**Hand-over after the visit to a contractor who fits out dairies and laundries**

They need a flanged vortex flow meter, with a display head carried on the meter itself, for energy accounts on hot water, compressed air and steam. Meters with moving parts wear out too soon for them. We expect to sell 3,000 a year.

**Line**
- It bolts into 200 mm gaps (±1 mm) between EN 1092-1 DN50 PN16 flanges: 165 mm across, four 18 mm holes on a 125 mm circle, raised face 102 mm.
- 16 bar, tested at 24 bar. Fluid from 0 to 180 °C.
- Water from 4 to 40 m³/h; gas or steam up to 300 m³/h at line conditions.
- Within 1% of reading on water.
- Pumps shake the pipes, and misaligned pipes can put 500 N m of bending on the flanges.

**Site**
- Air from -10 to 50 °C, hosed down: IP65. Calibration data must stay legible on the meter.
- People lean on it: 300 N at the top of the head.
- One fitter lifts it: 10 kg at most. Nothing may rise more than 320 mm above the pipe's axis, even when opened.
- Lines are horizontal, but the gangway may lie on any of four sides. The fitter sets the reading direction on site without rewiring.
- 24 V two-wire loop, 4 to 20 mA with HART, and a pulse output. Cable entry M20 x 1.5.
- The head must be changeable with the line under pressure, and the sensor with the line drained but the meter still bolted in.

**Cost:** 420 euros at most leaving our works, calibrated.

**Means:** we are a mid-sized instrument maker with turning, milling, sheet work, welding, finishing, electronics assembly and a flow rig. Foundries, forges, moulders, rubber and glass firms, spring makers, extruders and circuit-board houses supply us.

# The design

### Turning flow into a countable frequency

1. **Bore 50 mm, bar 14 mm wide.** The bore's area is 1,963 mm², so 4 to 40 m³/h of water is 0.57 to 5.7 m/s, and 300 m³/h of gas is 42 m/s. Taking a Strouhal number of 0.25, f = 0.25 v/0.014: 10 to 101 Hz in water and 758 Hz in gas. That is 9.1 pulses a litre. A 20 mm bar would close half the bore; 14 mm closes about 35%.

2. **The bar is welded in for good.** A bar that carries the sensor saves a piece, but it must come out for service, and the calibration goes with it. I fix the bar and sense the vortices with a separate probe. The bar's trapezium section fits its slots only with the broad face upstream. It enters each wall by 1.5 mm, and 3.65 mm of weld closes the slot above it.

3. **A thin tab behind the bar.** The probe's tab is 2 mm thick, stands edge-on 4.5 mm behind the bar and reaches 19 mm into the bore. Air at 16 bar and 42 m/s has a dynamic pressure of about 18 kPa: 3 N on the tab, or 5 MPa at its root. The tab alone resonates near 0.16 x 0.002/0.019² x 4,900 = 4.3 kHz, well above 758 Hz.

4. **Two piezo pairs against pump vibration.** A steel beam potted in the probe carries one pair below the clamped collar and one above it. The upper end carries a balance mass, 13 mm across. It feels the pipe's shaking but not the vortices, so the circuit can subtract it.

### A pressure body that is cheap to make

5. **Pipe and forged flanges, welded.** A solid bar 165 mm across and 200 mm long weighs 34 kg, most of it swarf. A one-piece casting shows its pores only after machining. The cost aim decides for thick-walled 2 inch pipe in 304, bored to 50, with two forged 304 flanges to PN40.

6. **The length comes from shoulders.** The tube's shoulders are 160 mm apart and each flange is 20 mm thick: 200 mm. The tube stops 1.5 mm short of each socket's floor, and a second weld from the bore shuts the crevice.

7. **Stresses.** At 24 bar the hoop stress over the slots, counting only the weld, is 2.4 x 50/(2 x 3.65) = 16 MPa. The turned ends, 57.8 by 50, would see 60 MPa if they took all of the 500 N m, plus 5 from 16 bar. The 6 mm flange fillet sees about 45 MPa from both. Hot 304 yields near 130 MPa.

### Opening the head without opening the line

8. **The probe has its own screws and seal.** A cast 304 pad is welded on the tube and machined afterwards, so welding cannot spoil its seats. Four M5 screws pull the probe's collar metal to metal and squeeze a graphite ring from 2 to 1.5 mm. At 4 N m they give about 4/(0.25 x 0.005) = 3.2 kN each, against 0.5 kN in all from 24 bar on the 16 mm seat and, as an estimate, 5 kN to squeeze the ring. Rubber is ruled out here by continuous steam.

9. **The neck bolts on above the probe.** The neck and head come off with the line under pressure. With the line drained, the probe then lifts out upward. A breather in the pad drains the well and lets a leak out before it can press on the neck's lead seal.

### Keeping 180 °C away from the display

10. **A hollow stainless neck, 121.5 mm tall.** With some 420 mm² of wall over 80 mm and 130 K across it, the neck passes at most 16 x 0.00042 x 130/0.08 = 11 W, before its own loss to the air. Half the length would pass twice that; 80 mm more would break the height limit. I estimate the head at 10 K over the air.

11. **Strength.** A 300 N lean at the head's top, 264 mm above the pipe's axis, puts 36 N m on the neck's 29 mm waist: 19 MPa. The stop groove, 26 mm over a 21 mm bore, sees at most 32 MPa.

### Reading it from any side

12. **The whole head turns.** A fixed head would have to be ordered for its gangway, and the fitter could not change it on site. Three collar screws clamp the head to the neck's spigot. A stop screw runs in a groove with a bridge, giving 313° of turn: all four quarter positions, but never a wrung lead.

13. **Die-cast aluminium housing with two rooms.** Plastic would not screen the piezo signal; cast stainless of the same walls weighs nearly three times as much and costs more. A 4 mm partition keeps the electronics shut while the fitter wires the rear room.

14. **Screwed covers.** M72 x 1.5 threads engage for over five turns, and a jam screw backed out against the rim locks each cover. The front one holds a 6 mm toughened glass.

15. **Display stack.** The main and display boards, both 61 mm across, stand one before the other on the same two screw positions. The keys lie behind the front cover, away from the hose.

16. **Flap.** The calibration plate is stainless and lies under a hinged flap, braked by squeezed O-rings.

### How the pieces are made at 3,000 a year

- Tube: saw, turn, bore, drill; broach both slots in one stroke; polish after welding.
- Flanges: forge with draft and stock, turn, drill.
- Pad and neck: investment cast, then machine the seats, threads and grooves.
- Bar: mill from flat bar, edges left sharp.
- Probe shell: turn 316 bar, drill the bore 6.6 diameters deep, mill the tab.
- Housing and covers: die cast in A380 with draft, turn threads and seats, powder coat.
- Retaining ring: turn from aluminium tube. Cushion: stamp from sheet rubber.
- Flap and faceplate: injection mould, walls mostly 2 mm.
- Data plates and strain beam: cut from 1 mm sheet.
- Bought: glass, display, piezos, pulse fuse, O-rings, graphite ring, breather, gland, plug, feed-through, screws.

### Order of assembly

1. Put the bar in its slots, weld both ends, dress flush. The pad covers the upper weld, so inspect it now.
2. Weld on the pad, and seal its pilot from inside the bore. Weld on the flanges with their holes in line. Machine the pad, finish, fit the breather.
3. Glue the piezos to the beam, hang it in its insulating sleeve in the probe, set it parallel to the tab, pot it.
4. Lay in the graphite ring, screw down the probe, test at 24 bar.
5. Fit the foot's O-ring, coil the lead, screw on the neck, push in the lead seal.
6. Fit the spigot's O-ring and seat the housing; fit the stop and collar screws.
7. Fit feed-through, boards, display and faceplate.
8. Build the window into its cover. Fit jam screws, covers, plates, flap, gland and plug.
9. Calibrate on water, store the factor and mark it on the plate under the flap.

### Check against the brief

- **200 ±1 mm:** 200 as drawn; weld pull to be tested.
- **Flange sizes:** met: 165, 18 on 125, face 102. The face stands 2 mm; check that height against the customer's edition of the standard.
- **16 bar, 24 on test:** met, cold and hot: 24 bar puts 16 MPa on the weld over the slots, and hot 304 yields near 130; each body is water-tested. EN 1092-1 rates a PN16 flange in 304 below 16 bar at 180 °C, so the meter's flanges are made to PN40, 20 mm thick: at DN50 its bolting and face are the same, and in 304 it is rated above 16 bar at 180 °C. The data plate still gives 16 bar as the meter's limit, for the tube and probe are not reckoned for 40. The line's own PN16 flanges may still hold a hot line below 16 bar.
- **0 to 180 °C fluid, -10 to 50 °C air:** to be tested. The display should see about 60 °C at most; the parts list names no temperature range for it yet, so one rated from -10 to 70 °C must be ordered.
- **Flow ranges and vibration:** to be tested.
- **1% on water:** to be tested. A bore 0.2 mm off shifts the factor by 0.8%, hence a calibration for each meter. Heat shifts it too: calibrated at 20 °C and run at 180, the steel's growth makes the meter read 3 x 17e-6 x 160 = 0.8% low, so the electronics must correct the factor for a set line temperature. At 4 m³/h near 0 °C the Reynolds number is only 0.57 x 0.05/1.8e-6 = 16,000, and the factor is usually steady from 20,000 up; the rig must map it below that.
- **500 N m:** met in the tube's ends, 65 MPa, and in the flange welds; the tube's cut-outs for bar and pad are to be tested.
- **300 N:** met in the neck, which sees at most 32 MPa where hot 304 yields near 130; the cast collar is to be tested.
- **10 kg:** met, 8.5 kg.
- **320 mm:** met, 283 with the flap upright.
- **IP65 and legible data:** to be tested. The O-rings are squeezed 20 to 23%.
- **Four reading directions:** met.
- **Loop, HART, pulse:** to be tested. The electronics must draw less than 3.5 mA, since HART swings the loop 0.5 mA below its 4 mA. A supply miswired to the pulse terminals could burn the terminal board, so a resettable fuse sits on it in series with them. It holds 50 mA at 20 °C and some 30 mA in a head at 60 °C. I therefore rate the output at 20 mA: on 24 V the counter's resistor must be at least 24/0.02 = 1,200 ohms. Whether the output's transistor outlives the moment before the fuse trips is to be tested.
- **M20 x 1.5 entry:** met, one on each side.
- **Service:** met; the sensor lead is unplugged first, and the calibration plate moves to the new head.
- **420 euros:** not costed, so not shown: suppliers' quotes and our own hours, calibration included, must be added up before release. The welded body, near-shape castings and aluminium head serve it.

Still open: the meter wants at least 500 mm of straight pipe before it and 250 behind, and the contractor must be asked whether the lines have that.

Trade-offs I accept: on a vertical pipe the text would lie on its side. The beam is set by eye, not keyed. The housing needs many milling set-ups.

design.py (build123d, millimetres) builds the pieces and their assembly, and ends with product, the parts list, where each made piece names the folder of its shop programs. Its other words: bodies: what moves as one, the first standing still; joins: how the copies of a body hold; joints: a tree, each at 0 in the pose drawn; holds_by: the pair that keeps a setting, or hand, or load; stops: copies that meet at the end of a range; cables: drawn only; order: each copy with the way it comes from, and how far; show: about six seconds of the product at work; stands: false if it is held, hung or bolted down; mounted: what a wall, door or bench holds; comes_out: pulls right out; yearly: how many are made in a year; spec: the ratings, loads, sizes and flows of such a product. Part 1 of 2:

FILE: design.py
"""Flanged vortex flow meter, DN50, 16 bar, with a two-wire display head. Flow runs toward +x."""
from math import cos, pi, radians, sin, tan

from build123d import *


PITCH = {3: 0.5, 4: 0.7, 5: 0.8, 6: 1, 10: 1, 20: 1.5, 64: 1, 72: 1.5}
CLEARANCE = {3: 3.4, 4: 4.3, 5: 5.5}
DRAFT, CORE_DRAFT = 1, 1.5
BOARD_T, SHEET_T, CORD = 1.6, 1, 2

# Body. The flanges are to EN 1092-1 DN50 PN40, for hot lines, and mate with PN16; the tube is thick-walled 2 inch pipe, bored through.
LENGTH, BORE, TUBE_D, RATING = 200, 50, 60.3, 16
FLANGE_D, FLANGE_T, FLANGE_EDGE, FACE_D, FACE_H = 165, 20, 1, 102, 2
BOLT_CIRCLE, BOLT_HOLE, BOLTS = 125, 18, 4
SOCKET_D, SOCKET_FLOOR, END_D, END_L = 58, 6, 57.8, 12.5  # each flange is centred on a turned end and seats on its shoulder
FLANGE_BEAD, PAD_BEAD = 6, 5  # legs of the fillet welds
END_BEVEL = 2.5  # the tube ends 1.5 short of the socket's floor, bevelled for a second weld from the bore
TUBE_L = LENGTH - 2 * (FLANGE_T - END_L)
PAD_L, PAD_W, PAD_TOP, PAD_CORNER = 50, 42, 54, 2
PAD_HEEL, PILOT_D, PILOT_HOLE = 25.5, 14, 14.4  # the heels leave a weld groove; a pilot through the tube's wall locates the pad
FOOT_SCREWS, FOOT_TAP = (39, 26), 9.5
FOOT_RING, FOOT_CORD, FOOT_GROOVE = 35, 1.5, (2, 1.15)  # the weather seal under the neck, and its groove's width and depth
VENT_Z, VENT_L = 45, 4  # a breather at the back drains the well, and lets out a leak at the probe

# Bluff bar and probe; heights are from the pipe's axis. At a Strouhal number of 0.25 the bar sheds 9.1 pulses a litre.
BAR_W, BAR_L, BAR_LAND, BAR_TAPER, BAR_X = 14, 18, 2, 14, -27
BAR_H, BAR_PLAY = 53, 0.1  # the bar stands in a slot through each wall, and the rest of the slot is welded up flush
RECESS_D, WELL_D, WELL_Z, PROBE_SCREWS, PROBE_TAP = 11, 32.4, 42, (18, 14), 8  # the probe fits only edge-on to the flow
GASKET, SEAT_D, SEAT_H = (11.2, 15.8), 16, 1.5  # the graphite ring, 2 thick as bought, is squeezed by a quarter to the depth of its seat
PROBE_D, PROBE_BORE, PROBE_FLOOR, PROBE_TOP, MASS_D, MASS_H = 9, 6, 28.5, 68, 13, 10  # the mass balances the tab
DISC_D, DISC_T, LOCK_T = 32, 6, 0.6  # four screws on lock washers pull it metal to metal onto the well's floor at 4 N m
TAB_T, TAB_TIP, TAB_ROOT, TAB_FILLET = 2, 6, 25, 2
CUP_D, CUP_Z, SLEEVE_D, SLEEVE_BORE, SLEEVE_L = 9, 62, 5.9, 5.6, 34.5  # the sleeve insulates beam and piezos from the shell
BEAM_W, BEAM_L, BEAM_HEAD = 4.5, 32.5, (7, 2)  # the beam hangs by its head on the sleeve's rim, 2 clear of the floor
PIEZO, PIEZO_Z = (4, 0.5, 10), (36, 54)  # two parallel bimorphs: all plates are laid with their poling toward +y, on the beam as common electrode

# Neck; heights are from its foot.
FOOT_T, CONE_D, CONE_W, WAIST_D, WAIST_Z, NOTCH_R = 8, 45.5, 37, 29, 88.5, 5.7
SPIGOT_D, NOSE_D, NECK_H, CORE_D, LEAD_BORE, CORE_Z = 31.9, 30.9, 121.5, 29.5, 19, 30
SEAL_D, SEAL_H, SEAL_SEAT, SEAL_DROP = 23, 8, 21, 8  # a slit rubber insert, pushed down onto a shoulder
LOCK_GROOVE, STOP_GROOVE, RING_GROOVE, RING_Z = (29, 5), (26, 7), (27.8, 2.8), 117  # floor diameter and width
BRIDGE_W, BRIDGE_ANGLE = 6, 225  # the stop lies between two of the head's four quarter positions
LEAD_D, COIL_R, COIL_Z, COIL_PITCH, COILS = 2.5, 9, 28, 10, 3  # the probe's lead has 140 to spare, so that the neck lifts clear of its screws

# Housing; its origin lies on the barrel's axis, over the neck.
HEAD_UP, BARREL_R, FRONT_Y, REAR_Y = 213.5, 39.8, -42, 46
ROOM_R, PARTITION = 35, (1, 5)
COVER_THREAD, MOUTH_D, MOUTH_L, THREAD_L, RELIEF_L = 72, 72.5, 4, 14, 3.5
RIB_R, RIB_W, RIB_FRONT, RIB_REAR = 26.5, {0: 6, 180: 6, -90: 8}, -18, 24
BOX_W, BOX_L, BOX_Z, TOWER_Z, TOWER_X, BOX_CORNER = 98, 28, 15.5, 47, 41, 2.5
DECK_Z, LEDGE_L, LEDGE_Z, SLOT_W, SLOT_L, SLOT_Z = 43.5, 7, 40, 6, 3.5, 34
ENTRY_Y, ENTRY_Z, ENTRY_TAP = BOX_L / 2, 29, 17  # M20 x 1.5 cable entries; the tap leaves 12.5 of full thread
PASSAGE = [(6.1, 0), (6.4, 17), (8.3, 20), (9.1, BOX_W / 2 + 1)]  # radius and x
COLLAR = [(21.3, -30), (21.3, -43), (20.6, -43.5), (20.6, -60), (23.6, -61), (23.6, -66), (23.2, -66.5), (23.2, -71)]
COLLAR_BORE, COLLAR_Z, COLLAR_FLOOR = 32, COLLAR[-1][1], PAD_TOP + NECK_H - HEAD_UP
NOSE_BORE, NOSE_Z = 31, -46  # the O-ring's seat is narrower, so that it clears the screw holes
LEAD_HOLE, LEAD_Y, FEED_Z, FEED_L, FEED_BOSS = 10, -4.5, 11, 10, 17
LOCK_Z, LOCK_ANGLES, STOP_Z, STOP_X, STOP_BOSS, BEAD_W = -66.5, (-90, 30, 150), -50, 22, 8, 4
KEEL_X, KEEL_Z, JAM_AT, JAM_SET_BACK, JAM_ROOM = 39.7, -30.5, (35, -25.5), 6, 10
KEEL_POCKET, KEEL_SHELF = (50, 19), 2
LUG_X, LUG_Z, LUG_Y, EARTH_AT = 28.5, -43, -7, (24.5, -38)
PLATE_L, PLATE_W, PLATE_CORNER, PLATE_HOLES, PLATE_X, PLATE_Y = 38, 14, 2, 30, 40, 3
PLATE_TAP, BOARD_TAP, EARTH_TAP, JAM_TAP = 4.8, 7.5, 8.5, 12.5  # thread depths
FLAP_W, FLAP_Y, FLAP_EDGE, FLAP_CROWN, FLAP_WALL, SKIRT_Z, EAR_Z, EAR_W, EAR_L = 79, 0, 49, 50.5, 2, 41.5, 36, 3.5, 2
HINGE_Y, HINGE_Z, HINGE_D, HINGE_L, KNUCKLE_R, KNUCKLE_W, FLAP_TAIL = 24.5, DECK_Z, 2.5, 12, 3, 4.5, 2
FLAP_EYE, BRAKE_X, BRAKE_GAP = 3, 42.5, 1.6  # the flap runs free on its pins; an O-ring squeezed beside each knuckle brakes it

# Covers; z runs outward from the shoulder.
COVER_R, CROWN_R, GRIP_R, GRIP_H, GRIP_GAP, GRIPS, GRIP_TURN = 40.3, 35.5, (29.5, 35), 5, 9, 6, 47
FRONT_COVER = (11, 19, 25)  # ends of rim and bevel, and the face
REAR_COVER = (8, 13, 15)
WINDOW_D, LIP_D, LIP_H, FACE_T = 47, 56, 2.5, 4.5
SKIRT_L, SKIRT_BORE, GROOVE_D, GROOVE_W = 13.5, 64.5, 69.3, 3.2
GLASS_D, GLASS_T, GLASS_SEAT, WINDOW_RING = 60, 6, FRONT_COVER[2] - FACE_T, 52
POCKET_D, POCKET_L, REBATE_L, CUSHION_D, CUSHION_T = 60.4, 3, 1.6, 62.5, 1
RETAINER_THREAD, RETAINER_BORE, RETAINER_T, RETAINER_RUN, SPANNER_HOLES, SPANNER_D = 64, 51, 6.5, 5.5, 57, 2.5

# Electronics: 4 to 20 mA with HART, and a pulse output
BOARD_D, TERMINAL_W, SPACER_L = 61, 30, 17
RIBBON_Z, DISPLAY_PLUG_Z, LOOP_PLUG_Z, SENSOR_PLUG_Z, PLUG_H = 21, -16, -5, -21, 6  # no plug faces another, so that the leads can bend
LCD, OPENING = (38, 28, 5), (32, 23)
FUSE, FUSE_AT = (3.2, 2.5, 0.9), (15, 12)  # in series with the pulse terminals, against a miswired supply
FASCIA_H, FASCIA_WALL, KEY_R, KEY_ANGLES, KEY_HOLE = 7.4, 2, 24, (-114, -90, -66), 4.8  # the keys are pressed with the cover off

UP, DOWN = (Align.CENTER, Align.CENTER, Align.MIN), (Align.CENTER, Align.CENTER, Align.MAX)
FRONT, REAR, LEFT, RIGHT, UNDER = Rot(90, 0, 0), Rot(-90, 0, 0), Rot(0, -90, 0), Rot(0, 90, 0), Rot(180, 0, 0)


def slope(angle):
    return tan(radians(angle))


def polar(r, angle):
    return r * cos(radians(angle)), r * sin(radians(angle))


def drill_depth(d, thread):
    return thread + 1.5 * PITCH[d] + 0.1


def bore(d, depth):
    """A hole down from each current location."""
    Cylinder(d / 2, depth, align=DOWN, mode=Mode.SUBTRACT)


def tapped(d, thread):
    """A blind tapped hole down from each current location."""
    bore(d, thread)
    bore(d - PITCH[d], drill_depth(d, thread))


def section(*points):
    """A half section (radius, z), to revolve about z."""
    with BuildSketch(Plane.XZ) as sketch:
        Polygon(*points, align=None)
    return sketch.sketch


def band(inner, outer, z0, z1):
    """The section of a ring between two diameters."""
    return section((inner / 2, z0), (outer / 2, z0), (outer / 2, z1), (inner / 2, z1))


def bar_section(play=0):
    """The bluff bar's trapezium, broad face upstream; with play, that of its slots."""
    tail = BAR_W / 2 - (BAR_L - BAR_LAND) * slope(BAR_TAPER)
    with BuildSketch() as sketch:
        Polygon((BAR_X, 0), (BAR_X + BAR_L, 0), (BAR_X + BAR_L, tail), (BAR_X + BAR_LAND, BAR_W / 2), (BAR_X, BAR_W / 2), align=None)
        mirror(about=Plane.XZ)
        if play:
            offset(amount=play, kind=Kind.INTERSECTION)
    return sketch.sketch


def along_pipe(d, mode):
    Cylinder(d / 2, LENGTH, rotation=(0, 90, 0), mode=mode)


def make_flow_tube():
    slot = bar_section(BAR_PLAY)
    with BuildPart() as tube:
        Cylinder(TUBE_D / 2, TUBE_L - 2 * END_L, rotation=(0, 90, 0))
        Cylinder(END_D / 2, TUBE_L, rotation=(0, 90, 0))
        along_pipe(BORE, Mode.SUBTRACT)
        chamfer(tube.edges().filter_by(GeomType.CIRCLE).group_by(SortBy.RADIUS)[0], END_BEVEL)
        extrude(slot, amount=TUBE_D, both=True, mode=Mode.SUBTRACT)
        with Locations((0, 0, TUBE_D / 2)):
            bore(PILOT_HOLE, TUBE_D / 2)
    return tube.part


def make_flange():
    """z runs from the raised face toward the tube; the metering bore runs on to the face."""
    r = FLANGE_D / 2
    with BuildPart() as flange:
        revolve(section((SOCKET_D / 2, FLANGE_T), (SOCKET_D / 2, SOCKET_FLOOR), (BORE / 2, SOCKET_FLOOR), (BORE / 2, 0),
                        (FACE_D / 2, 0), (FACE_D / 2 + FACE_H, FACE_H), (r - FLANGE_EDGE, FACE_H), (r, FACE_H + FLANGE_EDGE),
                        (r, FLANGE_T - FLANGE_EDGE), (r - FLANGE_EDGE, FLANGE_T)), Axis.Z)
        with PolarLocations(BOLT_CIRCLE / 2, BOLTS, 45):
            Hole(BOLT_HOLE / 2)
    return flange.part


def pad_casting(stock=0):
    with BuildPart() as pad:
        with BuildSketch(Plane.XY.offset(PAD_HEEL)):
            RectangleRounded(PAD_L, PAD_W, PAD_CORNER)
        extrude(amount=PAD_TOP + stock - PAD_HEEL)
        along_pipe(TUBE_D, Mode.SUBTRACT)
        Cylinder(PILOT_D / 2, WELL_Z, align=UP)
        along_pipe(BORE, Mode.SUBTRACT)
    return pad.part


VENT_PLACE = Pos(0, PAD_W / 2, VENT_Z) * REAR


def make_sensor_pad():
    ring, (width, depth) = FOOT_RING + FOOT_CORD, FOOT_GROOVE
    with BuildPart() as pad:
        add(pad_casting())
        with Locations((0, 0, PAD_TOP)):
            bore(WELL_D, PAD_TOP - WELL_Z)
            bore(RECESS_D, PAD_TOP)
            with GridLocations(*FOOT_SCREWS, 2, 2):
                tapped(5, FOOT_TAP)
        with Locations((0, 0, WELL_Z)):
            bore(SEAT_D, SEAT_H)
            with GridLocations(*PROBE_SCREWS, 2, 2):
                tapped(5, PROBE_TAP)
        revolve(band(ring - width, ring + width, PAD_TOP - depth, PAD_TOP), Axis.Z, mode=Mode.SUBTRACT)
        with Locations(VENT_PLACE):
            bore(5, PAD_W / 4)
    return pad.part


def make_bluff_bar():
    """Its slots keep it square to the flow."""
    outline = bar_section()
    with BuildPart() as bar:
        extrude(outline, amount=BAR_H / 2, both=True)
        along_pipe(BAR_H, Mode.INTERSECT)
    return bar.part


# Weld metal, laid by TIG with an argon purge.
def make_flange_weld():
    """The fillet behind a flange."""
    r = TUBE_D / 2
    with BuildPart() as weld:
        revolve(section((r, FLANGE_T), (r + FLANGE_BEAD, FLANGE_T), (r, FLANGE_T + FLANGE_BEAD)), Axis.Z)
    return weld.part


def make_bore_weld():
    """Shuts a flange's socket against the fluid, and is dressed flush."""
    r, end = BORE / 2, FLANGE_T - END_L
    with BuildPart() as weld:
        revolve(section((r, SOCKET_FLOOR), (SOCKET_D / 2, SOCKET_FLOOR), (SOCKET_D / 2, end), (r + END_BEVEL, end), (r, end + END_BEVEL)), Axis.Z)
    return weld.part


def make_bar_weld():
    """Fills a slot over the bar's end, and is dressed flush."""
    slot = bar_section(BAR_PLAY)
    with BuildPart() as weld:
        extrude(slot, amount=TUBE_D, dir=(0, 0, 1))
        along_pipe(TUBE_D, Mode.INTERSECT)
        along_pipe(BAR_H, Mode.SUBTRACT)
    return weld.part


def make_pad_weld():
    """The fillet round the pad, which also fills the grooves under its heels."""
    with BuildPart() as weld:
        with BuildSketch():
            RectangleRounded(PAD_L + 2 * PAD_BEAD, PAD_W + PAD_BEAD, PAD_CORNER + PAD_BEAD)
        extrude(amount=PAD_TOP)
        along_pipe(TUBE_D + 2 * PAD_BEAD, Mode.INTERSECT)
        chamfer(weld.faces().sort_by(Axis.Z)[-1].edges(), PAD_BEAD - 0.3)
        along_pipe(TUBE_D, Mode.SUBTRACT)
        with BuildSketch(Plane.XY.offset(PAD_HEEL)):
            RectangleRounded(PAD_L, PAD_W, PAD_CORNER)
        extrude(amount=PAD_TOP, mode=Mode.SUBTRACT)
    return weld.part


def make_probe_shell():
    r, mass = PROBE_D / 2, PROBE_TOP - MASS_H
    with BuildPart() as shell:
        revolve(section((0, TAB_TIP), (r, TAB_TIP), (r, WELL_Z), (DISC_D / 2, WELL_Z), (DISC_D / 2, WELL_Z + DISC_T), (r, WELL_Z + DISC_T),
                        (r, mass), (MASS_D / 2, mass), (MASS_D / 2, PROBE_TOP), (0, PROBE_TOP)), Axis.Z)
        with BuildSketch(Plane.YZ):  # the tab stands edge-on to the flow
            with Locations((0, TAB_ROOT - DISC_D / 2)), GridLocations(DISC_D + TAB_T, 0, 2, 1):
                RectangleRounded(DISC_D, DISC_D, TAB_FILLET)
        extrude(amount=PROBE_D, both=True, mode=Mode.SUBTRACT)
        with Locations((0, 0, PROBE_TOP)):
            bore(PROBE_BORE, PROBE_TOP - PROBE_FLOOR)
            bore(CUP_D, PROBE_TOP - CUP_Z)
        with GridLocations(*PROBE_SCREWS, 2, 2):
            Hole(CLEARANCE[5] / 2)
    return shell.part


def make_strain_beam():
    with BuildPart() as beam:
        with BuildSketch():
            Rectangle(BEAM_W, BEAM_L, align=(Align.CENTER, Align.MAX))
            Rectangle(*BEAM_HEAD, align=(Align.CENTER, Align.MIN))
        extrude(amount=SHEET_T / 2, both=True)
    return beam.part


def make_sleeve():
    return make_washer(SLEEVE_BORE, SLEEVE_D, SLEEVE_L)


BEAM_Z = PROBE_FLOOR + SLEEVE_L
BEAM_PLACE = Pos(0, 0, BEAM_Z) * FRONT
PIEZO_PLACES = [Pos(0, side * (SHEET_T + PIEZO[1]) / 2, z) for z in PIEZO_Z for side in (-1, 1)]


def make_piezo():
    with BuildPart() as piezo:
        Box(*PIEZO)
    return piezo.part


def make_potting():
    inside = [BEAM_PLACE * make_strain_beam(), *[place * make_piezo() for place in PIEZO_PLACES]]
    with BuildPart() as potting:
        revolve(band(0, SLEEVE_BORE - 0.04, PROBE_FLOOR, BEAM_Z), Axis.Z)
        revolve(band(0, CUP_D - 0.04, BEAM_Z, PROBE_TOP), Axis.Z)
        add(inside, mode=Mode.SUBTRACT)
    return potting.part


def on_neck(z):
    """A height in the housing, measured from the neck's foot."""
    return z + HEAD_UP - PAD_TOP


def neck_outside(stock=0):
    """A cone, notched for its four screws; a bridge crosses the stop groove."""
    stop, spigot = on_neck(STOP_Z), SPIGOT_D / 2 + stock
    with BuildPart() as neck:
        with BuildSketch(Plane.XY.offset(FOOT_T)):
            Ellipse(CONE_D / 2, CONE_W / 2)
        with BuildSketch(Plane.XY.offset(WAIST_Z)):
            Circle(WAIST_D / 2)
        loft()
        revolve(band(0, 2 * spigot, WAIST_Z, NECK_H + stock), Axis.Z)
        with BuildSketch(Plane.XY.offset(FOOT_T)):
            with GridLocations(FOOT_SCREWS[0] + PAD_W - 2 * NOTCH_R, FOOT_SCREWS[1] + PAD_W - 2 * NOTCH_R, 2, 2):
                RectangleRounded(PAD_W, PAD_W, NOTCH_R)
        extrude(amount=WAIST_Z - 2 * FOOT_T, mode=Mode.SUBTRACT)
        with BuildSketch(Plane.XY.offset(FOOT_T)):
            RectangleRounded(PAD_L, PAD_W, PAD_CORNER)
        extrude(amount=-FOOT_T - stock)
        with BuildSketch(Plane.XY.offset(stop)):
            Circle(spigot + 1)
            Circle(STOP_GROOVE[0] / 2, mode=Mode.SUBTRACT)
            Rectangle(SPIGOT_D, BRIDGE_W, BRIDGE_ANGLE, align=(Align.MIN, Align.CENTER), mode=Mode.SUBTRACT)
        extrude(amount=STOP_GROOVE[1] / 2, both=True, mode=Mode.SUBTRACT)
    return neck.part


def neck_core(stock=0):
    with BuildPart() as core:
        revolve(section((0, -stock), (CORE_D / 2, -stock), (CORE_D / 2, CORE_Z), (LEAD_BORE / 2, WAIST_Z), (LEAD_BORE / 2, NECK_H + stock), (0, NECK_H + stock)), Axis.Z)
    return core.part


def make_neck():
    outside, core = neck_outside(), neck_core()
    with BuildPart() as neck:
        add(outside)
        add(core, mode=Mode.SUBTRACT)
        revolve(band(NOSE_D, COLLAR_BORE + 1, on_neck(NOSE_Z) - 1.5, NECK_H), Axis.Z, mode=Mode.SUBTRACT)
        chamfer(neck.faces().sort_by(Axis.Z)[-1].outer_wire().edges(), 0.8)
        for (floor, width), z in ((LOCK_GROOVE, on_neck(LOCK_Z)), (RING_GROOVE, RING_Z)):
            revolve(band(floor, COLLAR_BORE + 1, z - width / 2, z + width / 2), Axis.Z, mode=Mode.SUBTRACT)
        with Locations((0, 0, FOOT_T)), GridLocations(*FOOT_SCREWS, 2, 2):
            bore(CLEARANCE[5], FOOT_T)
        with Locations((0, 0, NECK_H)):
            bore(SEAL_SEAT, SEAL_DROP + SEAL_H)
            Cone(SEAL_SEAT / 2, SEAL_D / 2, 2, align=DOWN, mode=Mode.SUBTRACT)
    return neck.part


def room_r(y):
    """The radius of the barrel's cored inside at y."""
    return ROOM_R - (y - FRONT_Y if y <= PARTITION[0] else REAR_Y - y) * slope(CORE_DRAFT)


def housing_room(front, stock=0):
    """The electronics room or the terminal room, with the ribs that carry the boards."""
    mouth, floor, rib, way = (FRONT_Y - stock, PARTITION[0], RIB_FRONT, 1) if front else (REAR_Y + stock, PARTITION[1], RIB_REAR, -1)
    with BuildPart() as room:
        with BuildSketch(Plane.XZ.offset(-mouth)):
            Circle(room_r(mouth))
        extrude(amount=abs(floor - mouth), dir=(0, way, 0), taper=CORE_DRAFT)
        fillet(room.faces().sort_by(Axis.Y)[-1 if front else 0].edges(), 1)
        for angle in (0, 180) if front else (0, 180, -90):
            with BuildSketch(Plane.XZ.offset(-rib)):
                with Locations(polar(ROOM_R, angle)):
                    SlotCenterToCenter(2 * (ROOM_R - RIB_R), RIB_W[angle], rotation=angle)
            extrude(amount=abs(floor - rib), dir=(0, way, 0), taper=-CORE_DRAFT, mode=Mode.SUBTRACT)
        if front:
            with Locations(FEED_PLACE):  # the boss for the feed-through's thread
                Cone(FEED_BOSS / 2, FEED_BOSS / 2 + FEED_L * slope(CORE_DRAFT), FEED_L, align=DOWN, mode=Mode.SUBTRACT)
    return room.part


def entry_core():
    """The cored passage from the right cable entry to the terminal room."""
    with BuildPart() as core:
        revolve(section((0, 0), *PASSAGE, (0, PASSAGE[-1][1])), Axis.Z)
    return Pos(0, ENTRY_Y, ENTRY_Z) * RIGHT * core.part


def collar_core(stock):
    with BuildPart() as core:
        with BuildSketch(Plane.XY.offset(COLLAR_Z - stock)):
            Circle(COLLAR_BORE / 2 - stock)
        extrude(amount=COLLAR_FLOOR - COLLAR_Z, taper=DRAFT)
    return core.part

def keel_core():
    """The pocket that thins the corner rib between its two screw bosses."""
    with BuildPart() as core:
        with BuildSketch(Plane.YZ.offset(BOX_W)):
            with Locations(((FRONT_Y + REAR_Y) / 2, KEEL_Z + KEEL_SHELF)):
                RectangleRounded(*KEEL_POCKET, 3, align=(Align.CENTER, Align.MIN))
        extrude(amount=KEEL_X / 2 - BOX_W, taper=3)
        Cylinder(BARREL_R + 0.2, 2 * BOX_W, rotation=(90, 0, 0), mode=Mode.SUBTRACT)
    return core.part

def housing_outside(stock=0):
    """Everything is drafted away from the parting at y = 0."""
    half = BOX_W / 2 + 1
    with BuildSketch(Plane.XZ) as barrel:
        Circle(BARREL_R)
    with BuildSketch(Plane.XZ) as box:
        Polygon((0, BOX_Z), (half, BOX_Z), (half, TOWER_Z), (TOWER_X + 0.8, TOWER_Z), (TOWER_X + 0.8, DECK_Z + 0.8), (0, DECK_Z + 0.8), align=None)
        mirror(about=Plane.YZ)
        fillet(box.vertices().group_by(Axis.Y)[0], BOX_CORNER)
    with BuildSketch(Plane.XZ) as keel:  # the corner rib that carries the jam screws
        with Locations((KEEL_X, KEEL_Z)):
            RectangleRounded(KEEL_X / 2, -KEEL_Z, 1.5, align=(Align.MAX, Align.MIN))
    with BuildSketch(Plane.XZ) as lug:
        with Locations((LUG_X, LUG_Z)):
            RectangleRounded(LUG_X / 2, LUG_X / 2, 1, align=(Align.MAX, Align.MIN))
    with BuildSketch(Plane.XZ) as pads:
        RectangleRounded(2 * PLATE_X + 1.2, PLATE_W + 2, 1)
    with BuildPart() as outside:
        for sketch, ends in ((barrel, (FRONT_Y - stock, REAR_Y + stock)), (box, (BOX_L,)), (lug, (LUG_Y,)),
                             (keel, (FRONT_Y + JAM_SET_BACK, REAR_Y - JAM_SET_BACK)), (pads, (PLATE_Y - PLATE_L / 2 - 1, PLATE_Y + PLATE_L / 2 + 1))):
            for y in ends:
                extrude(sketch.sketch, amount=abs(y), dir=(0, y / abs(y), 0), taper=DRAFT)
        revolve(section((0, COLLAR[0][1]), *COLLAR[:-1], (COLLAR[-1][0], COLLAR_Z - stock), (0, COLLAR_Z - stock)), Axis.Z)
        with BuildSketch(Plane.XY.offset(COLLAR[4][1])):  # the upright bead on the collar
            SlotOverall(2 * COLLAR[2][0] + 1, BEAD_W, rotation=90)
        extrude(amount=COLLAR[1][1] - COLLAR[4][1])
        with Locations(Pos(0, 0, STOP_Z) * RIGHT):
            Cylinder(STOP_BOSS / 2, STOP_X + stock, align=UP)
    return outside.part


LOCK_PLACES = [Rot(0, 0, angle) * Pos(0, 0, LOCK_Z) * RIGHT for angle in LOCK_ANGLES]
JAM_PLACES = [Pos(JAM_AT[0], FRONT_Y + JAM_SET_BACK, JAM_AT[1]) * FRONT, Pos(JAM_AT[0], REAR_Y - JAM_SET_BACK, JAM_AT[1]) * REAR]
ENTRY_PLACES = [Pos(BOX_W / 2, ENTRY_Y, ENTRY_Z) * RIGHT, Pos(-BOX_W / 2, ENTRY_Y, ENTRY_Z) * LEFT]
PLATE_PLACES = [Pos(PLATE_X, PLATE_Y, 0) * RIGHT * Rot(0, 0, 90), Pos(-PLATE_X, PLATE_Y, 0) * LEFT * Rot(0, 0, 90), Pos(0, ENTRY_Y, DECK_Z)]
PLATE_SCREWS = [place * Pos(side * PLATE_HOLES / 2, 0, 0) for place in PLATE_PLACES for side in (-1, 1)]
MAIN_PLACE, TERMINAL_PLACE = Pos(0, RIB_FRONT, 0) * FRONT, Pos(0, RIB_REAR, 0) * REAR
BOARD_SCREWS = [Pos(side * RIB_R, 0, 0) for side in (-1, 1)]
EARTH_PLACES = [Pos(EARTH_AT[0], LUG_Y, EARTH_AT[1]) * FRONT, Pos(0, RIB_REAR, -RIB_R) * REAR]
FEED_PLACE = Pos(0, PARTITION[1], FEED_Z) * REAR
HINGE_PLACES = [Pos(0, HINGE_Y, HINGE_Z) * turn * Pos(0, 0, BRAKE_X) for turn in (RIGHT, LEFT)]


def make_housing():
    outside, cores = housing_outside(), [housing_room(True), housing_room(False), keel_core(), entry_core(), entry_core().mirror(Plane.YZ)]
    with BuildPart() as housing:
        add(outside)
        for core in cores:
            add(core, mode=Mode.SUBTRACT)
        for place in (Pos(0, FRONT_Y, 0) * FRONT, Pos(0, REAR_Y, 0) * REAR):  # seal seat, cover thread and its relief
            with Locations(place):
                bore(MOUTH_D, MOUTH_L)
                bore(COVER_THREAD, THREAD_L)
                Cone(MOUTH_D / 2, MOUTH_D / 2 + 0.5, 1, align=DOWN, mode=Mode.SUBTRACT)
                with Locations((0, 0, -THREAD_L)):
                    bore(MOUTH_D, RELIEF_L)
        with Locations(*ENTRY_PLACES):
            Box(BOX_W, BOX_W, 2, align=UP, mode=Mode.SUBTRACT)
            tapped(20, ENTRY_TAP)
        with Locations(*PLATE_PLACES[:2]):
            Box(PLATE_L + 4, PLATE_W + 4, 2, align=UP, mode=Mode.SUBTRACT)
        with Locations((0, BOX_L / 2, DECK_Z)):  # the flap's bed, with a ledge before and behind
            Box(2 * TOWER_X, BOX_L, TOWER_Z, align=UP, mode=Mode.SUBTRACT)
        with BuildSketch(Plane.XY.offset(LEDGE_Z)):
            with Locations((0, 0), (0, BOX_L)):
                RectangleRounded(2 * TOWER_X, 2 * LEDGE_L, SLOT_W / 2)
        extrude(amount=TOWER_Z, mode=Mode.SUBTRACT)
        with BuildSketch(Plane.XY.offset(SLOT_Z)):
            with Locations((0, BOX_L / 2)), GridLocations(2 * TOWER_X - SLOT_W, BOX_L, 2, 2):
                SlotOverall(2 * SLOT_L, SLOT_W, rotation=90)
        extrude(amount=TOWER_Z, mode=Mode.SUBTRACT)
        with BuildSketch(Plane.XY.offset(LEDGE_Z)):  # seats of the hinge's O-rings
            with Locations((0, BOX_L)), GridLocations(2 * BRAKE_X - SLOT_W, 0, 2, 1):
                SlotCenterToCenter(2 * LEDGE_L, SLOT_W, rotation=90)
        extrude(amount=TOWER_Z, mode=Mode.SUBTRACT)
        with Locations(Pos(0, HINGE_Y, HINGE_Z) * RIGHT):
            Hole(HINGE_D / 2)
        r, lead_in = COLLAR_BORE / 2, (COLLAR_BORE - NOSE_BORE) / 2 / slope(30)
        revolve(section((0, COLLAR_Z), (r + slope(30), COLLAR_Z), (r, COLLAR_Z + 1), (r, NOSE_Z), (NOSE_BORE / 2, NOSE_Z + lead_in),
                        (NOSE_BORE / 2, COLLAR_FLOOR), (0, COLLAR_FLOOR)), Axis.Z, mode=Mode.SUBTRACT)
        with Locations((0, LEAD_Y, -RIB_R)):
            bore(LEAD_HOLE, -COLLAR_Z)
        with Locations(*LOCK_PLACES):
            Cylinder(2, COLLAR_BORE, align=UP, mode=Mode.SUBTRACT)
        with Locations(Pos(0, 0, STOP_Z) * RIGHT):
            Cylinder(3, COLLAR_BORE, align=UP, mode=Mode.SUBTRACT)
        with Locations(*JAM_PLACES):
            tapped(5, JAM_TAP)
            Cylinder(JAM_ROOM / 2, JAM_SET_BACK, align=UP, mode=Mode.SUBTRACT)
        with Locations(EARTH_PLACES[0]):
            bore(4, -LUG_Y)
        with Locations(EARTH_PLACES[1]):
            tapped(4, EARTH_TAP)
        with Locations(*PLATE_SCREWS):
            tapped(3, PLATE_TAP)
        with Locations(MAIN_PLACE, TERMINAL_PLACE), Locations(*BOARD_SCREWS):
            tapped(3, BOARD_TAP)
        with Locations(FEED_PLACE):
            bore(10, FEED_L)
    return housing.part


def cover_outside(heights):
    """Rim, bevel and six grips, between which a bar fits."""
    rim, bevel, face = heights
    with BuildPart() as cover:
        revolve(section((0, 0), (COVER_R, 0), (COVER_R - rim * slope(DRAFT), rim), (CROWN_R + (face - bevel) * slope(CORE_DRAFT), bevel), (CROWN_R, face), (0, face)), Axis.Z)
        with BuildSketch(Plane.XY.offset(face)) as grips:
            Circle(GRIP_R[1])
            Circle(GRIP_R[0], mode=Mode.SUBTRACT)
            with PolarLocations(GRIP_R[0], GRIPS):
                Rectangle(GRIP_R[0], GRIP_GAP, mode=Mode.SUBTRACT)
            fillet(grips.vertices(), 1.5)
        extrude(amount=GRIP_H, taper=5)
        fillet(cover.edges().group_by(Axis.Z)[-1], 0.8)
    return cover.part


def cover_skirt():
    """Thread and O-ring groove below the shoulder."""
    r = COVER_THREAD / 2
    return section((0, 0), (0, -SKIRT_L), (r - 1, -SKIRT_L), (r, 1 - SKIRT_L), (r, -GROOVE_W), (GROOVE_D / 2, -GROOVE_W), (GROOVE_D / 2, 0))


def window_lip():
    face = FRONT_COVER[2]
    with BuildPart() as lip:
        revolve(section((0, face), (LIP_D / 2, face), (LIP_D / 2 - 0.3, face + LIP_H - 1), (LIP_D / 2 - 1.3, face + LIP_H), (0, face + LIP_H)), Axis.Z)
    return lip.part


def window_opening():
    top = FRONT_COVER[2] + LIP_H
    return section((0, GLASS_SEAT - 1), (WINDOW_D / 2 - 0.4, GLASS_SEAT - 1), (WINDOW_D / 2, top - 1), (WINDOW_D / 2 + 1, top), (0, top))


RETAINER_Z = GLASS_SEAT - GLASS_T - 0.8 * CUSHION_T - RETAINER_T
POCKET_Z, RELIEF_Z = GLASS_SEAT - POCKET_L, GLASS_SEAT - GLASS_T + 0.5


def make_front_cover():
    outside = [cover_outside(FRONT_COVER), window_lip()]
    with BuildPart() as cover:
        add(outside)
        revolve(cover_skirt(), Axis.Z)
        revolve(window_opening(), Axis.Z, mode=Mode.SUBTRACT)
        for d, z0, z1 in ((SKIRT_BORE, -SKIRT_L, RETAINER_RUN), (RETAINER_THREAD, RETAINER_RUN, RELIEF_Z), (SKIRT_BORE, RELIEF_Z, POCKET_Z),
                          (POCKET_D, POCKET_Z, GLASS_SEAT), (WINDOW_RING + 2 * CORD, GLASS_SEAT, GLASS_SEAT + REBATE_L)):
            revolve(band(0, d, z0, z1), Axis.Z, mode=Mode.SUBTRACT)
    return cover.part


def rear_cover_room(stock=0):
    with BuildPart() as room:
        with BuildSketch(Plane.XY.offset(-SKIRT_L - stock)):
            Circle(SKIRT_BORE / 2 + stock * slope(2))
        extrude(amount=SKIRT_L + stock + REAR_COVER[2] - FACE_T, taper=2)
        fillet(room.edges().sort_by(Axis.Z)[-1], 2)
    return room.part


def make_rear_cover():
    outside, room = cover_outside(REAR_COVER), rear_cover_room()
    with BuildPart() as cover:
        add(outside)
        revolve(cover_skirt(), Axis.Z)
        add(room, mode=Mode.SUBTRACT)
    return cover.part


def make_window():
    with BuildPart() as glass:
        Cylinder(GLASS_D / 2, GLASS_T, align=DOWN)
    return glass.part


def make_window_cushion():
    return make_washer(RETAINER_BORE, CUSHION_D, CUSHION_T)


def make_retaining_ring():
    with BuildPart() as ring:
        revolve(band(RETAINER_BORE, RETAINER_THREAD, 0, RETAINER_T), Axis.Z)
        chamfer(ring.edges().filter_by(GeomType.CIRCLE).group_by(SortBy.RADIUS)[-1], 0.6)
        with PolarLocations(SPANNER_HOLES / 2, 2):
            Hole(SPANNER_D / 2)
    return ring.part


def flap_shell(y0, y1, width, drop):
    """A drafted block from the hinge's level up to the crown."""
    half = FLAP_W / 2
    with BuildPart() as shell:
        with BuildSketch(Plane.XY.offset(HINGE_Z)):
            with Locations((0, (y0 + y1) / 2)):
                Rectangle(width, y1 - y0)
        extrude(amount=FLAP_CROWN - HINGE_Z + 1, taper=DRAFT)
        with BuildSketch(Plane.XZ):
            with BuildLine():
                ThreePointArc((-half, FLAP_EDGE - drop), (0, FLAP_CROWN - drop), (half, FLAP_EDGE - drop))
                Polyline((half, FLAP_EDGE - drop), (half, 0), (-half, 0), (-half, FLAP_EDGE - drop))
            make_face()
        extrude(amount=2 * BOX_L, both=True, mode=Mode.INTERSECT)
    return shell.part


def flap_room():
    return flap_shell(FLAP_Y + FLAP_WALL, BOX_L + 2, FLAP_W - 2 * EAR_W, FLAP_WALL)


def flap_outside():
    shell, ears = flap_shell(FLAP_Y, HINGE_Y + FLAP_TAIL, FLAP_W, 0), GridLocations(FLAP_W - EAR_W, 0, 2, 1).locations
    with BuildPart() as flap:
        add(shell)
        with BuildSketch(Plane((0, FLAP_Y, HINGE_Z))):
            Rectangle(FLAP_W, FLAP_WALL, align=(Align.CENTER, Align.MIN))
        extrude(amount=SKIRT_Z - HINGE_Z, taper=DRAFT)
        with BuildSketch(Plane((0, FLAP_Y, HINGE_Z))):
            with Locations(*ears):
                Rectangle(EAR_W, EAR_L, align=(Align.CENTER, Align.MIN))
        extrude(amount=EAR_Z - HINGE_Z, taper=DRAFT)
        with Locations(*HINGE_PLACES), Locations((0, 0, -BRAKE_GAP)):
            Cylinder(KNUCKLE_R, KNUCKLE_W, align=DOWN)
    return flap.part


def make_flap():
    """In the housing's coordinates, shut; its side walls rest on the deck."""
    outside, room = flap_outside(), flap_room()
    with BuildPart() as flap:
        add(outside)
        add(room, mode=Mode.SUBTRACT)
        with Locations(Pos(0, HINGE_Y, HINGE_Z) * RIGHT):
            Hole(FLAP_EYE / 2)
    return flap.part


def make_data_plate():
    with BuildPart() as plate:
        with BuildSketch():
            RectangleRounded(PLATE_L, PLATE_W, PLATE_CORNER)
            with GridLocations(PLATE_HOLES, 0, 2, 1):
                Circle(CLEARANCE[3] / 2, mode=Mode.SUBTRACT)
        extrude(amount=SHEET_T)
    return plate.part


def bare_board(width=None):
    with BuildPart() as board:
        with BuildSketch():
            Circle(BOARD_D / 2)
            if width:
                Rectangle(2 * BOARD_D, width, mode=Mode.INTERSECT)
            with Locations(*BOARD_SCREWS):
                Circle(3.2 / 2, mode=Mode.SUBTRACT)
        extrude(amount=BOARD_T)
    return board.part


def make_main_board():
    return bare_board()


def make_display_board():
    return bare_board()


def make_terminal_board():
    return bare_board(TERMINAL_W)


def make_lcd():
    with BuildPart() as lcd:
        Box(*LCD, align=UP)  # without the eight pins by which it is soldered in
    return lcd.part


def make_pulse_fuse():
    with BuildPart() as fuse:
        Box(*FUSE, align=UP)
    return fuse.part


def make_faceplate():
    """Stands on the display board on two bosses, and frames the LCD."""
    under = FASCIA_H - FASCIA_WALL
    with BuildPart() as plate:
        with BuildSketch(Plane.XY.offset(under)):
            Circle(BOARD_D / 2)
            Rectangle(*OPENING, mode=Mode.SUBTRACT)
            with Locations(*[polar(KEY_R, angle) for angle in KEY_ANGLES]):
                Circle(KEY_HOLE / 2, mode=Mode.SUBTRACT)
        extrude(amount=FASCIA_WALL)
        with Locations(*BOARD_SCREWS):
            Cone(3.2, 3.35, under, align=UP)
            Hole(CLEARANCE[3] / 2)
    return plate.part


# Bought parts. A screw's origin lies under its head, and its shank points to -z.
# Gland, plug and breather come with their seals; spring pins, lock washers and the graphite ring are drawn as fitted, and the lead seal without its slit
def make_screw(d, length, head_d, head_h, socket, edge):
    with BuildPart() as screw:
        Cylinder(head_d / 2, head_h, align=UP)
        fillet(screw.edges().sort_by(Axis.Z)[-1], edge)
        Cylinder(d / 2, length, align=DOWN)
        chamfer(screw.edges().sort_by(Axis.Z)[0], 0.1 * d)
        with BuildSketch(Plane.XY.offset(head_h)):
            if socket:
                RegularPolygon(socket / 2, 6, major_radius=False)
            else:
                Rectangle(0.9 * d, 0.2 * d)
                Rectangle(0.2 * d, 0.9 * d)
        extrude(amount=-0.55 * head_h, mode=Mode.SUBTRACT)
    return screw.part


def make_cap_screw(d, length):
    return make_screw(d, length, {4: 7, 5: 8.5}[d], d, d - 1, 0.1 * d)


def make_pan_screw(d, length):
    return make_screw(d, length, {3: 5.6, 4: 8}[d], {3: 2.4, 4: 3.1}[d], 0, 0.45 * d)


def make_stop_screw():
    with BuildPart() as screw:
        Cylinder(3, 8, align=DOWN)
        chamfer(screw.edges().sort_by(Axis.Z)[0], 0.6)
        with BuildSketch():
            RegularPolygon(1.5, 6, major_radius=False)
        extrude(amount=-3, mode=Mode.SUBTRACT)
    return screw.part


def make_washer(hole, outside, thickness):
    with BuildPart() as washer:
        revolve(band(hole, outside, 0, thickness), Axis.Z)
    return washer.part


def make_o_ring(inside, cord=CORD):
    with BuildPart() as ring:
        Torus((inside + cord) / 2, cord / 2)
    return ring.part


def make_breather():
    with BuildPart() as vent:
        with BuildSketch():
            RegularPolygon(4, 6, major_radius=False)
        extrude(amount=3)
        Cylinder(3.2, 4.5, align=UP)  # the sintered cap
        Cylinder(2.5, VENT_L, align=DOWN)
        with Locations(Pos(0, 0, -VENT_L) * UNDER):
            bore(2.5, VENT_L + 3)
    return vent.part


def make_hinge_pin():
    with BuildPart() as pin:
        Cylinder(HINGE_D / 2, HINGE_L, align=UP)
        chamfer(pin.edges().filter_by(GeomType.CIRCLE), 0.25)
        Hole(HINGE_D / 2 - 0.5)
        Box(HINGE_D, 0.2, HINGE_L, align=(Align.MIN, Align.CENTER, Align.MIN), mode=Mode.SUBTRACT)
    return pin.part


def make_earth_clamp():
    with BuildPart() as clamp:
        with BuildSketch():
            RectangleRounded(7.5, 8, 1)
            Circle(CLEARANCE[4] / 2, mode=Mode.SUBTRACT)
        extrude(amount=SHEET_T)
    return clamp.part


def make_spacer():
    with BuildPart() as spacer:
        with BuildSketch():
            RegularPolygon(5.5 / 2, 6, major_radius=False)
        extrude(amount=SPACER_L)
        Cylinder(1.5, 8, align=DOWN)
        with Locations((0, 0, SPACER_L)):
            bore(3, 9)
    return spacer.part


def make_feed_through():
    with BuildPart() as bush:
        with BuildSketch():
            RegularPolygon(7, 6, major_radius=False)
        extrude(amount=4)
        Cylinder(5, FEED_L, align=DOWN)
        Hole(1.5)
    return bush.part


def make_gland():
    with BuildPart() as gland:
        for z, h in ((0, 4), (8, 15.5)):
            with BuildSketch(Plane.XY.offset(z)):
                RegularPolygon(11, 6, major_radius=False)
            extrude(amount=h)
        revolve(section((0, 0), (13, 0), (13, 18), (11, 21.5), (8.5, 23), (5, 23.5), (0, 23.5)), Axis.Z, mode=Mode.INTERSECT)
        Cylinder(9, 8, align=UP)
        Cylinder(10, 9, align=DOWN)
        with Locations((0, 0, 23.5)):
            bore(9, 5)  # shut by its dust cap until the cable goes in
        with Locations(Pos(0, 0, -9) * UNDER):
            bore(13, 22)
    return gland.part


def make_plug():
    with BuildPart() as plug:
        Cylinder(11, 2, align=UP)
        chamfer(plug.edges().sort_by(Axis.Z)[-1], 1)
        Cylinder(10, 9, align=DOWN)
        with BuildSketch(Plane.XY.offset(2)):
            RegularPolygon(4, 6, major_radius=False)
        extrude(amount=-6, mode=Mode.SUBTRACT)
    return plug.part


AXIS_Z = FLANGE_D / 2
HEAD_Z = AXIS_Z + HEAD_UP

if __name__ == "__main__":
    pipe, foot, head = Pos(0, 0, AXIS_Z), Pos(0, 0, AXIS_Z + PAD_TOP), Pos(0, 0, HEAD_Z)
    front, rear = head * Pos(0, FRONT_Y, 0) * FRONT * Rot(0, 0, GRIP_TURN), head * Pos(0, REAR_Y, 0) * REAR
    main, terminal = head * MAIN_PLACE, head * TERMINAL_PLACE
    display = main * Pos(0, 0, BOARD_T + SPACER_L)
    ends = [pipe * turn * Pos(0, 0, -LENGTH / 2) for turn in (RIGHT, LEFT)]
    probe_screws = [pipe * Pos(0, 0, WELL_Z + DISC_T) * place for place in GridLocations(*PROBE_SCREWS, 2, 2)]
    flange, piezo, plate, spacer, hinge_pin = make_flange(), make_piezo(), make_data_plate(), make_spacer(), make_hinge_pin()
    flange_weld, bore_weld, bar_weld, lock_washer = make_flange_weld(), make_bore_weld(), make_bar_weld(), make_washer(5.3, 9, LOCK_T)
    m5x10, m5x12, m5x16, washer = make_cap_screw(5, 10), make_cap_screw(5, 12), make_cap_screw(5, 16), make_washer(5.3, 10, 1)
    m3x5, m3x8, m3x16, m4x10, cover_seal = make_pan_screw(3, 5), make_pan_screw(3, 8), make_pan_screw(3, 16), make_pan_screw(4, 10), make_o_ring(69)
    earth_screw, earth_clamp, hinge_ring = make_cap_screw(4, 8), make_earth_clamp(), make_o_ring(HINGE_D)
    assembly = Compound(children=[
        pipe * make_flow_tube(),  # Flow tube-1
        *[end * flange for end in ends],  # Flange
        *[end * flange_weld for end in ends],  # Flange weld
        *[end * bore_weld for end in ends],  # Bore weld
        pipe * make_sensor_pad(),  # Sensor pad-1
        pipe * make_pad_weld(),  # Pad weld-1
        pipe * make_bluff_bar(),  # Bluff bar-1
        *[pipe * turn * bar_weld for turn in (Rot(), UNDER)],  # Bar weld
        pipe * VENT_PLACE * make_breather(),  # Breather-1
        pipe * Pos(0, 0, WELL_Z - SEAT_H) * make_washer(*GASKET, SEAT_H),  # Probe gasket-1
        pipe * make_probe_shell(),  # Probe shell-1
        pipe * Pos(0, 0, PROBE_FLOOR) * make_sleeve(),  # Insulating sleeve-1
        pipe * BEAM_PLACE * make_strain_beam(),  # Strain beam-1
        *[pipe * place * piezo for place in PIEZO_PLACES],  # Piezo
        pipe * make_potting(),  # Potting-1

        *[place * lock_washer for place in probe_screws],  # Lock washer
        *[place * Pos(0, 0, LOCK_T) * m5x12 for place in probe_screws],  # Probe screw
        foot * Pos(0, 0, -FOOT_GROOVE[1] / 2) * make_o_ring(FOOT_RING, FOOT_CORD),  # Foot O-ring-1
        foot * make_neck(),  # Neck-1

        *[foot * Pos(0, 0, FOOT_T) * place * washer for place in GridLocations(*FOOT_SCREWS, 2, 2)],  # Foot washer
        *[foot * Pos(0, 0, FOOT_T + 1) * place * m5x16 for place in GridLocations(*FOOT_SCREWS, 2, 2)],  # Foot screw
        foot * Pos(0, 0, NECK_H - SEAL_DROP - SEAL_H) * make_washer(LEAD_D, SEAL_D, SEAL_H),  # Lead seal-1
        foot * Pos(0, 0, RING_Z) * make_o_ring(27.5),  # Neck O-ring-1
        head * make_housing(),  # Housing-1
        *[head * place * Pos(0, 0, LOCK_GROOVE[0] / 2 + 10) * m4x10 for place in LOCK_PLACES],  # Collar screw
        head * Pos(STOP_X, 0, STOP_Z) * RIGHT * make_stop_screw(),  # Stop screw-1
        head * FEED_PLACE * make_feed_through(),  # Feed-through-1
        terminal * make_terminal_board(),  # Terminal board-1
        terminal * Pos(*FUSE_AT, BOARD_T) * make_pulse_fuse(),  # Pulse fuse-1
        *[terminal * place * Pos(0, 0, BOARD_T) * m3x8 for place in BOARD_SCREWS],  # Board screw
        main * make_main_board(),  # Main board-1
        *[main * place * Pos(0, 0, BOARD_T) * spacer for place in BOARD_SCREWS],  # Spacer
        display * make_display_board(),  # Display board-1
        display * Pos(0, 0, BOARD_T) * make_lcd(),  # LCD-1
        display * Pos(0, 0, BOARD_T) * make_faceplate(),  # Faceplate-1
        *[display * place * Pos(0, 0, BOARD_T + FASCIA_H) * m3x16 for place in BOARD_SCREWS],  # Display screw
        *[head * place * earth_clamp for place in EARTH_PLACES],  # Earth clamp
        *[head * place * Pos(0, 0, SHEET_T) * earth_screw for place in EARTH_PLACES],  # Earth screw
        *[head * place * Pos(0, 0, JAM_SET_BACK - 5) * m5x10 for place in JAM_PLACES],  # Jam screw
        front * make_front_cover(),  # Front cover-1
        front * Pos(0, 0, GLASS_SEAT + REBATE_L / 2) * make_o_ring(WINDOW_RING),  # Window O-ring-1
        front * Pos(0, 0, GLASS_SEAT) * make_window(),  # Window-1
        front * Pos(0, 0, GLASS_SEAT - GLASS_T - 0.9 * CUSHION_T) * make_window_cushion(),  # Window cushion-1
        front * Pos(0, 0, RETAINER_Z) * make_retaining_ring(),  # Retaining ring-1
        rear * make_rear_cover(),  # Rear cover-1
        *[place * Pos(0, 0, -GROOVE_W / 2) * cover_seal for place in (front, rear)],  # Cover O-ring
        *[head * place * plate for place in PLATE_PLACES],  # Data plate
        *[head * place * Pos(0, 0, SHEET_T) * m3x5 for place in PLATE_SCREWS],  # Plate screw
        head * make_flap(),  # Flap-1
        *[head * place * Pos(0, 0, -BRAKE_GAP / 2) * hinge_ring for place in HINGE_PLACES],  # Hinge O-ring
        *[head * place * Pos(0, 0, -BRAKE_GAP - KNUCKLE_W) * hinge_pin for place in HINGE_PLACES],  # Hinge pin
        head * ENTRY_PLACES[0] * make_gland(),  # Cable gland-1
        head * ENTRY_PLACES[1] * make_plug(),  # Blanking plug-1
    ])


def made(name, material, finish, **more):
    return {name: {"folder": name.lower().replace(" ", "_"), "material": material, "finish": finish, **more}}


def thread(male, d, start, end):
    return {"male": male, "d": d, "pitch": PITCH[d], "from": start, "to": end}


def copies(name, count):
    return [f"{name}-{k + 1}" for k in range(count)]


def put(names, way, travel):
    return {"put": [names] if isinstance(names, str) else names, "from": way, "travel": travel}


def poured(*names):
    return {"put": list(names), "in_place": "poured"}  # resin, and also weld metal, which is laid by torch


def lead(d, *points):
    return {"d": d, "finish": "white plastic", "through": [list(point) for point in points]}


def in_body(x, y, z, way):
    return "body", [x, y, AXIS_Z + z], way


def in_head(x, y, z, way):
    return "head", [x, y, HEAD_Z + z], way


STEEL, GREY = "stainless steel 304", "#85878a paint"
SKIRT_THREAD = thread(True, COVER_THREAD, [0, 0, -GROOVE_W], [0, 0, -SKIRT_L])
HEAD_TURN = [BRIDGE_ANGLE - 180 + way * 156.5 for way in (-1, 1)]  # to either side of the stop groove's bridge
FLAP_OPEN = 111  # until the flap's tail lies on the barrel
WELDS = {"Bar weld-1": "Bluff bar-1", "Bar weld-2": "Bluff bar-1", "Pad weld-1": "Sensor pad-1",
         **{f"{name}-{k}": f"Flange-{k}" for name in ("Flange weld", "Bore weld") for k in (1, 2)}}  # each joins this piece to the tube
TOP, BOTTOM, AHEAD, BEHIND, EAST, WEST = [0, 0, 1], [0, 0, -1], [0, -1, 0], [0, 1, 0], [1, 0, 0], [-1, 0, 0]

product = {
    "name": "Vortex flow meter DN50, 16 bar",
    "yearly": 3000,
    "pieces": {
        **made("Flow tube", STEEL, "polished stainless steel"),
        **made("Flange", STEEL, "polished stainless steel"),
        **made("Sensor pad", STEEL, "stainless steel"),
        **made("Bluff bar", STEEL, "stainless steel"),
        **made("Probe shell", "stainless steel 316", "stainless steel"),
        **made("Strain beam", STEEL, "stainless steel"),
        **made("Neck", STEEL, "stainless steel"),
        **made("Housing", "aluminium A380", GREY, threads=[thread(False, COVER_THREAD, [0, y + way * MOUTH_L, 0], [0, y + way * THREAD_L, 0]) for y, way in ((FRONT_Y, 1), (REAR_Y, -1))]),
        **made("Front cover", "aluminium A380", GREY, threads=[SKIRT_THREAD, thread(False, RETAINER_THREAD, [0, 0, RETAINER_RUN], [0, 0, RELIEF_Z])]),
        **made("Rear cover", "aluminium A380", GREY, threads=[SKIRT_THREAD]),
        **made("Retaining ring", "aluminium 6061-T6", "aluminium", threads=[thread(True, RETAINER_THREAD, [0, 0, 0], [0, 0, RETAINER_T])]),
        **made("Window cushion", "rubber NBR", "black rubber"),
        **made("Flap", "PBT-GF30", "#bfc1c8 plastic"),
        **made("Faceplate", "ABS", "#dde6de plastic"),
        **made("Data plate", STEEL, "stainless steel"),
        **made("Main board", "FR4", "green"),
        **made("Display board", "FR4", "green"),
        **made("Terminal board", "FR4", "green"),
        **{name: {"bought": "TIG filler wire ER308L", "finish": "stainless steel", "material": STEEL} for name in ("Flange weld", "Bore weld", "Pad weld", "Bar weld")},
        "Probe gasket": {"bought": "die-formed expanded graphite sealing ring 11.2 x 15.8 x 2", "finish": "dark grey plastic", "material": "graphite", "grams": 0.3},
        "Lock washer": {"bought": "ribbed conical lock washer 5.3 x 9 x 0.6", "finish": "stainless steel", "material": "stainless spring steel 301", "grams": 0.2},
        "Breather": {"bought": "sintered stainless breather drain M5, IP66", "finish": "stainless steel", "material": "stainless steel 316", "grams": 2,
                     "threads": [thread(True, 5, [0, 0, 0], [0, 0, -VENT_L])]},
        "Piezo": {"bought": "piezo plate PZT-5A 10 x 4 x 0.5, one electrode on each face, plus face marked", "finish": "silver", "material": "ceramic", "grams": 0.15},
        "Insulating sleeve": {"bought": "polyimide tube 5.9 x 0.15, 5 kV", "finish": "#b8741a plastic", "material": "polyimide", "grams": 0.1},
        "Potting": {"bought": "epoxy potting resin, 230 C", "finish": "black plastic", "material": "epoxy", "grams": 1},
        "Lead seal": {"bought": "slit cable sealing insert 23 x 8 for 2.5 mm cable", "finish": "black rubber", "material": "silicone", "grams": 4},
        "LCD": {"bought": "LCD module 128 x 64 with LED backlight, 3.3 V 0.3 mA", "finish": "#3f7778 plastic", "material": "glass", "grams": 9},
        "Pulse fuse": {"bought": "resettable fuse, size 1210, holds 50 mA, 30 V", "finish": "black plastic", "material": "FR4", "grams": 0.02},
        "Window": {"bought": "toughened glass disc 60 x 6", "finish": "clear", "material": "glass", "grams": 42},
        "Feed-through": {"bought": "potted 4-wire line bushing M10 x 1", "finish": "brass", "material": "brass", "grams": 9, "threads": [thread(True, 10, [0, 0, 0], [0, 0, -FEED_L])]},
        "Spacer": {"bought": "hexagon spacer M3 x 17, male-female", "finish": "brass", "material": "brass", "grams": 4,
                   "threads": [thread(True, 3, [0, 0, 0], [0, 0, -8]), thread(False, 3, [0, 0, SPACER_L], [0, 0, SPACER_L - 9])]},
        "Cable gland": {"bought": "cable gland M20 x 1.5, IP68", "finish": "black plastic", "material": "PA6", "grams": 11, "threads": [thread(True, 20, [0, 0, 0], [0, 0, -9])]},
        "Blanking plug": {"bought": "blanking plug M20 x 1.5 with seal, IP68", "finish": "stainless steel", "material": STEEL, "grams": 25, "threads": [thread(True, 20, [0, 0, 0], [0, 0, -9])]},
        "Hinge pin": {"bought": "slotted spring pin ISO 8752 2.5 x 12", "finish": "stainless steel", "material": "stainless spring steel 301", "grams": 0.3},
        "Earth clamp": {"bought": "terminal clamping washer DIN 46288 M4", "finish": "blackened steel", "material": STEEL, "grams": 0.4},
        "Hinge O-ring": {"bought": "ORING 2.5x2", "material": "rubber EPDM"},
        "Foot O-ring": {"bought": "ORING 35x1.5", "material": "silicone"},
        "Neck O-ring": {"bought": "ORING 27.5x2", "material": "rubber NBR"},
        "Window O-ring": {"bought": "ORING 52x2", "material": "rubber NBR"},
        "Cover O-ring": {"bought": "ORING 69x2", "material": "rubber NBR"},
        **{name: {"bought": size, "material": STEEL, "finish": "stainless steel"} for name, size in {
            "Probe screw": "ISO4762 M5x12", "Foot screw": "ISO4762 M5x16", "Foot washer": "ISO7089 M5",
            "Collar screw": "ISO7045 M4x10 with locking patch", "Stop screw": "ISO4026 M6x8 with locking patch",
            "Board screw": "ISO7045 M3x8", "Display screw": "ISO7045 M3x16", "Plate screw": "ISO7045 M3x5"}.items()},
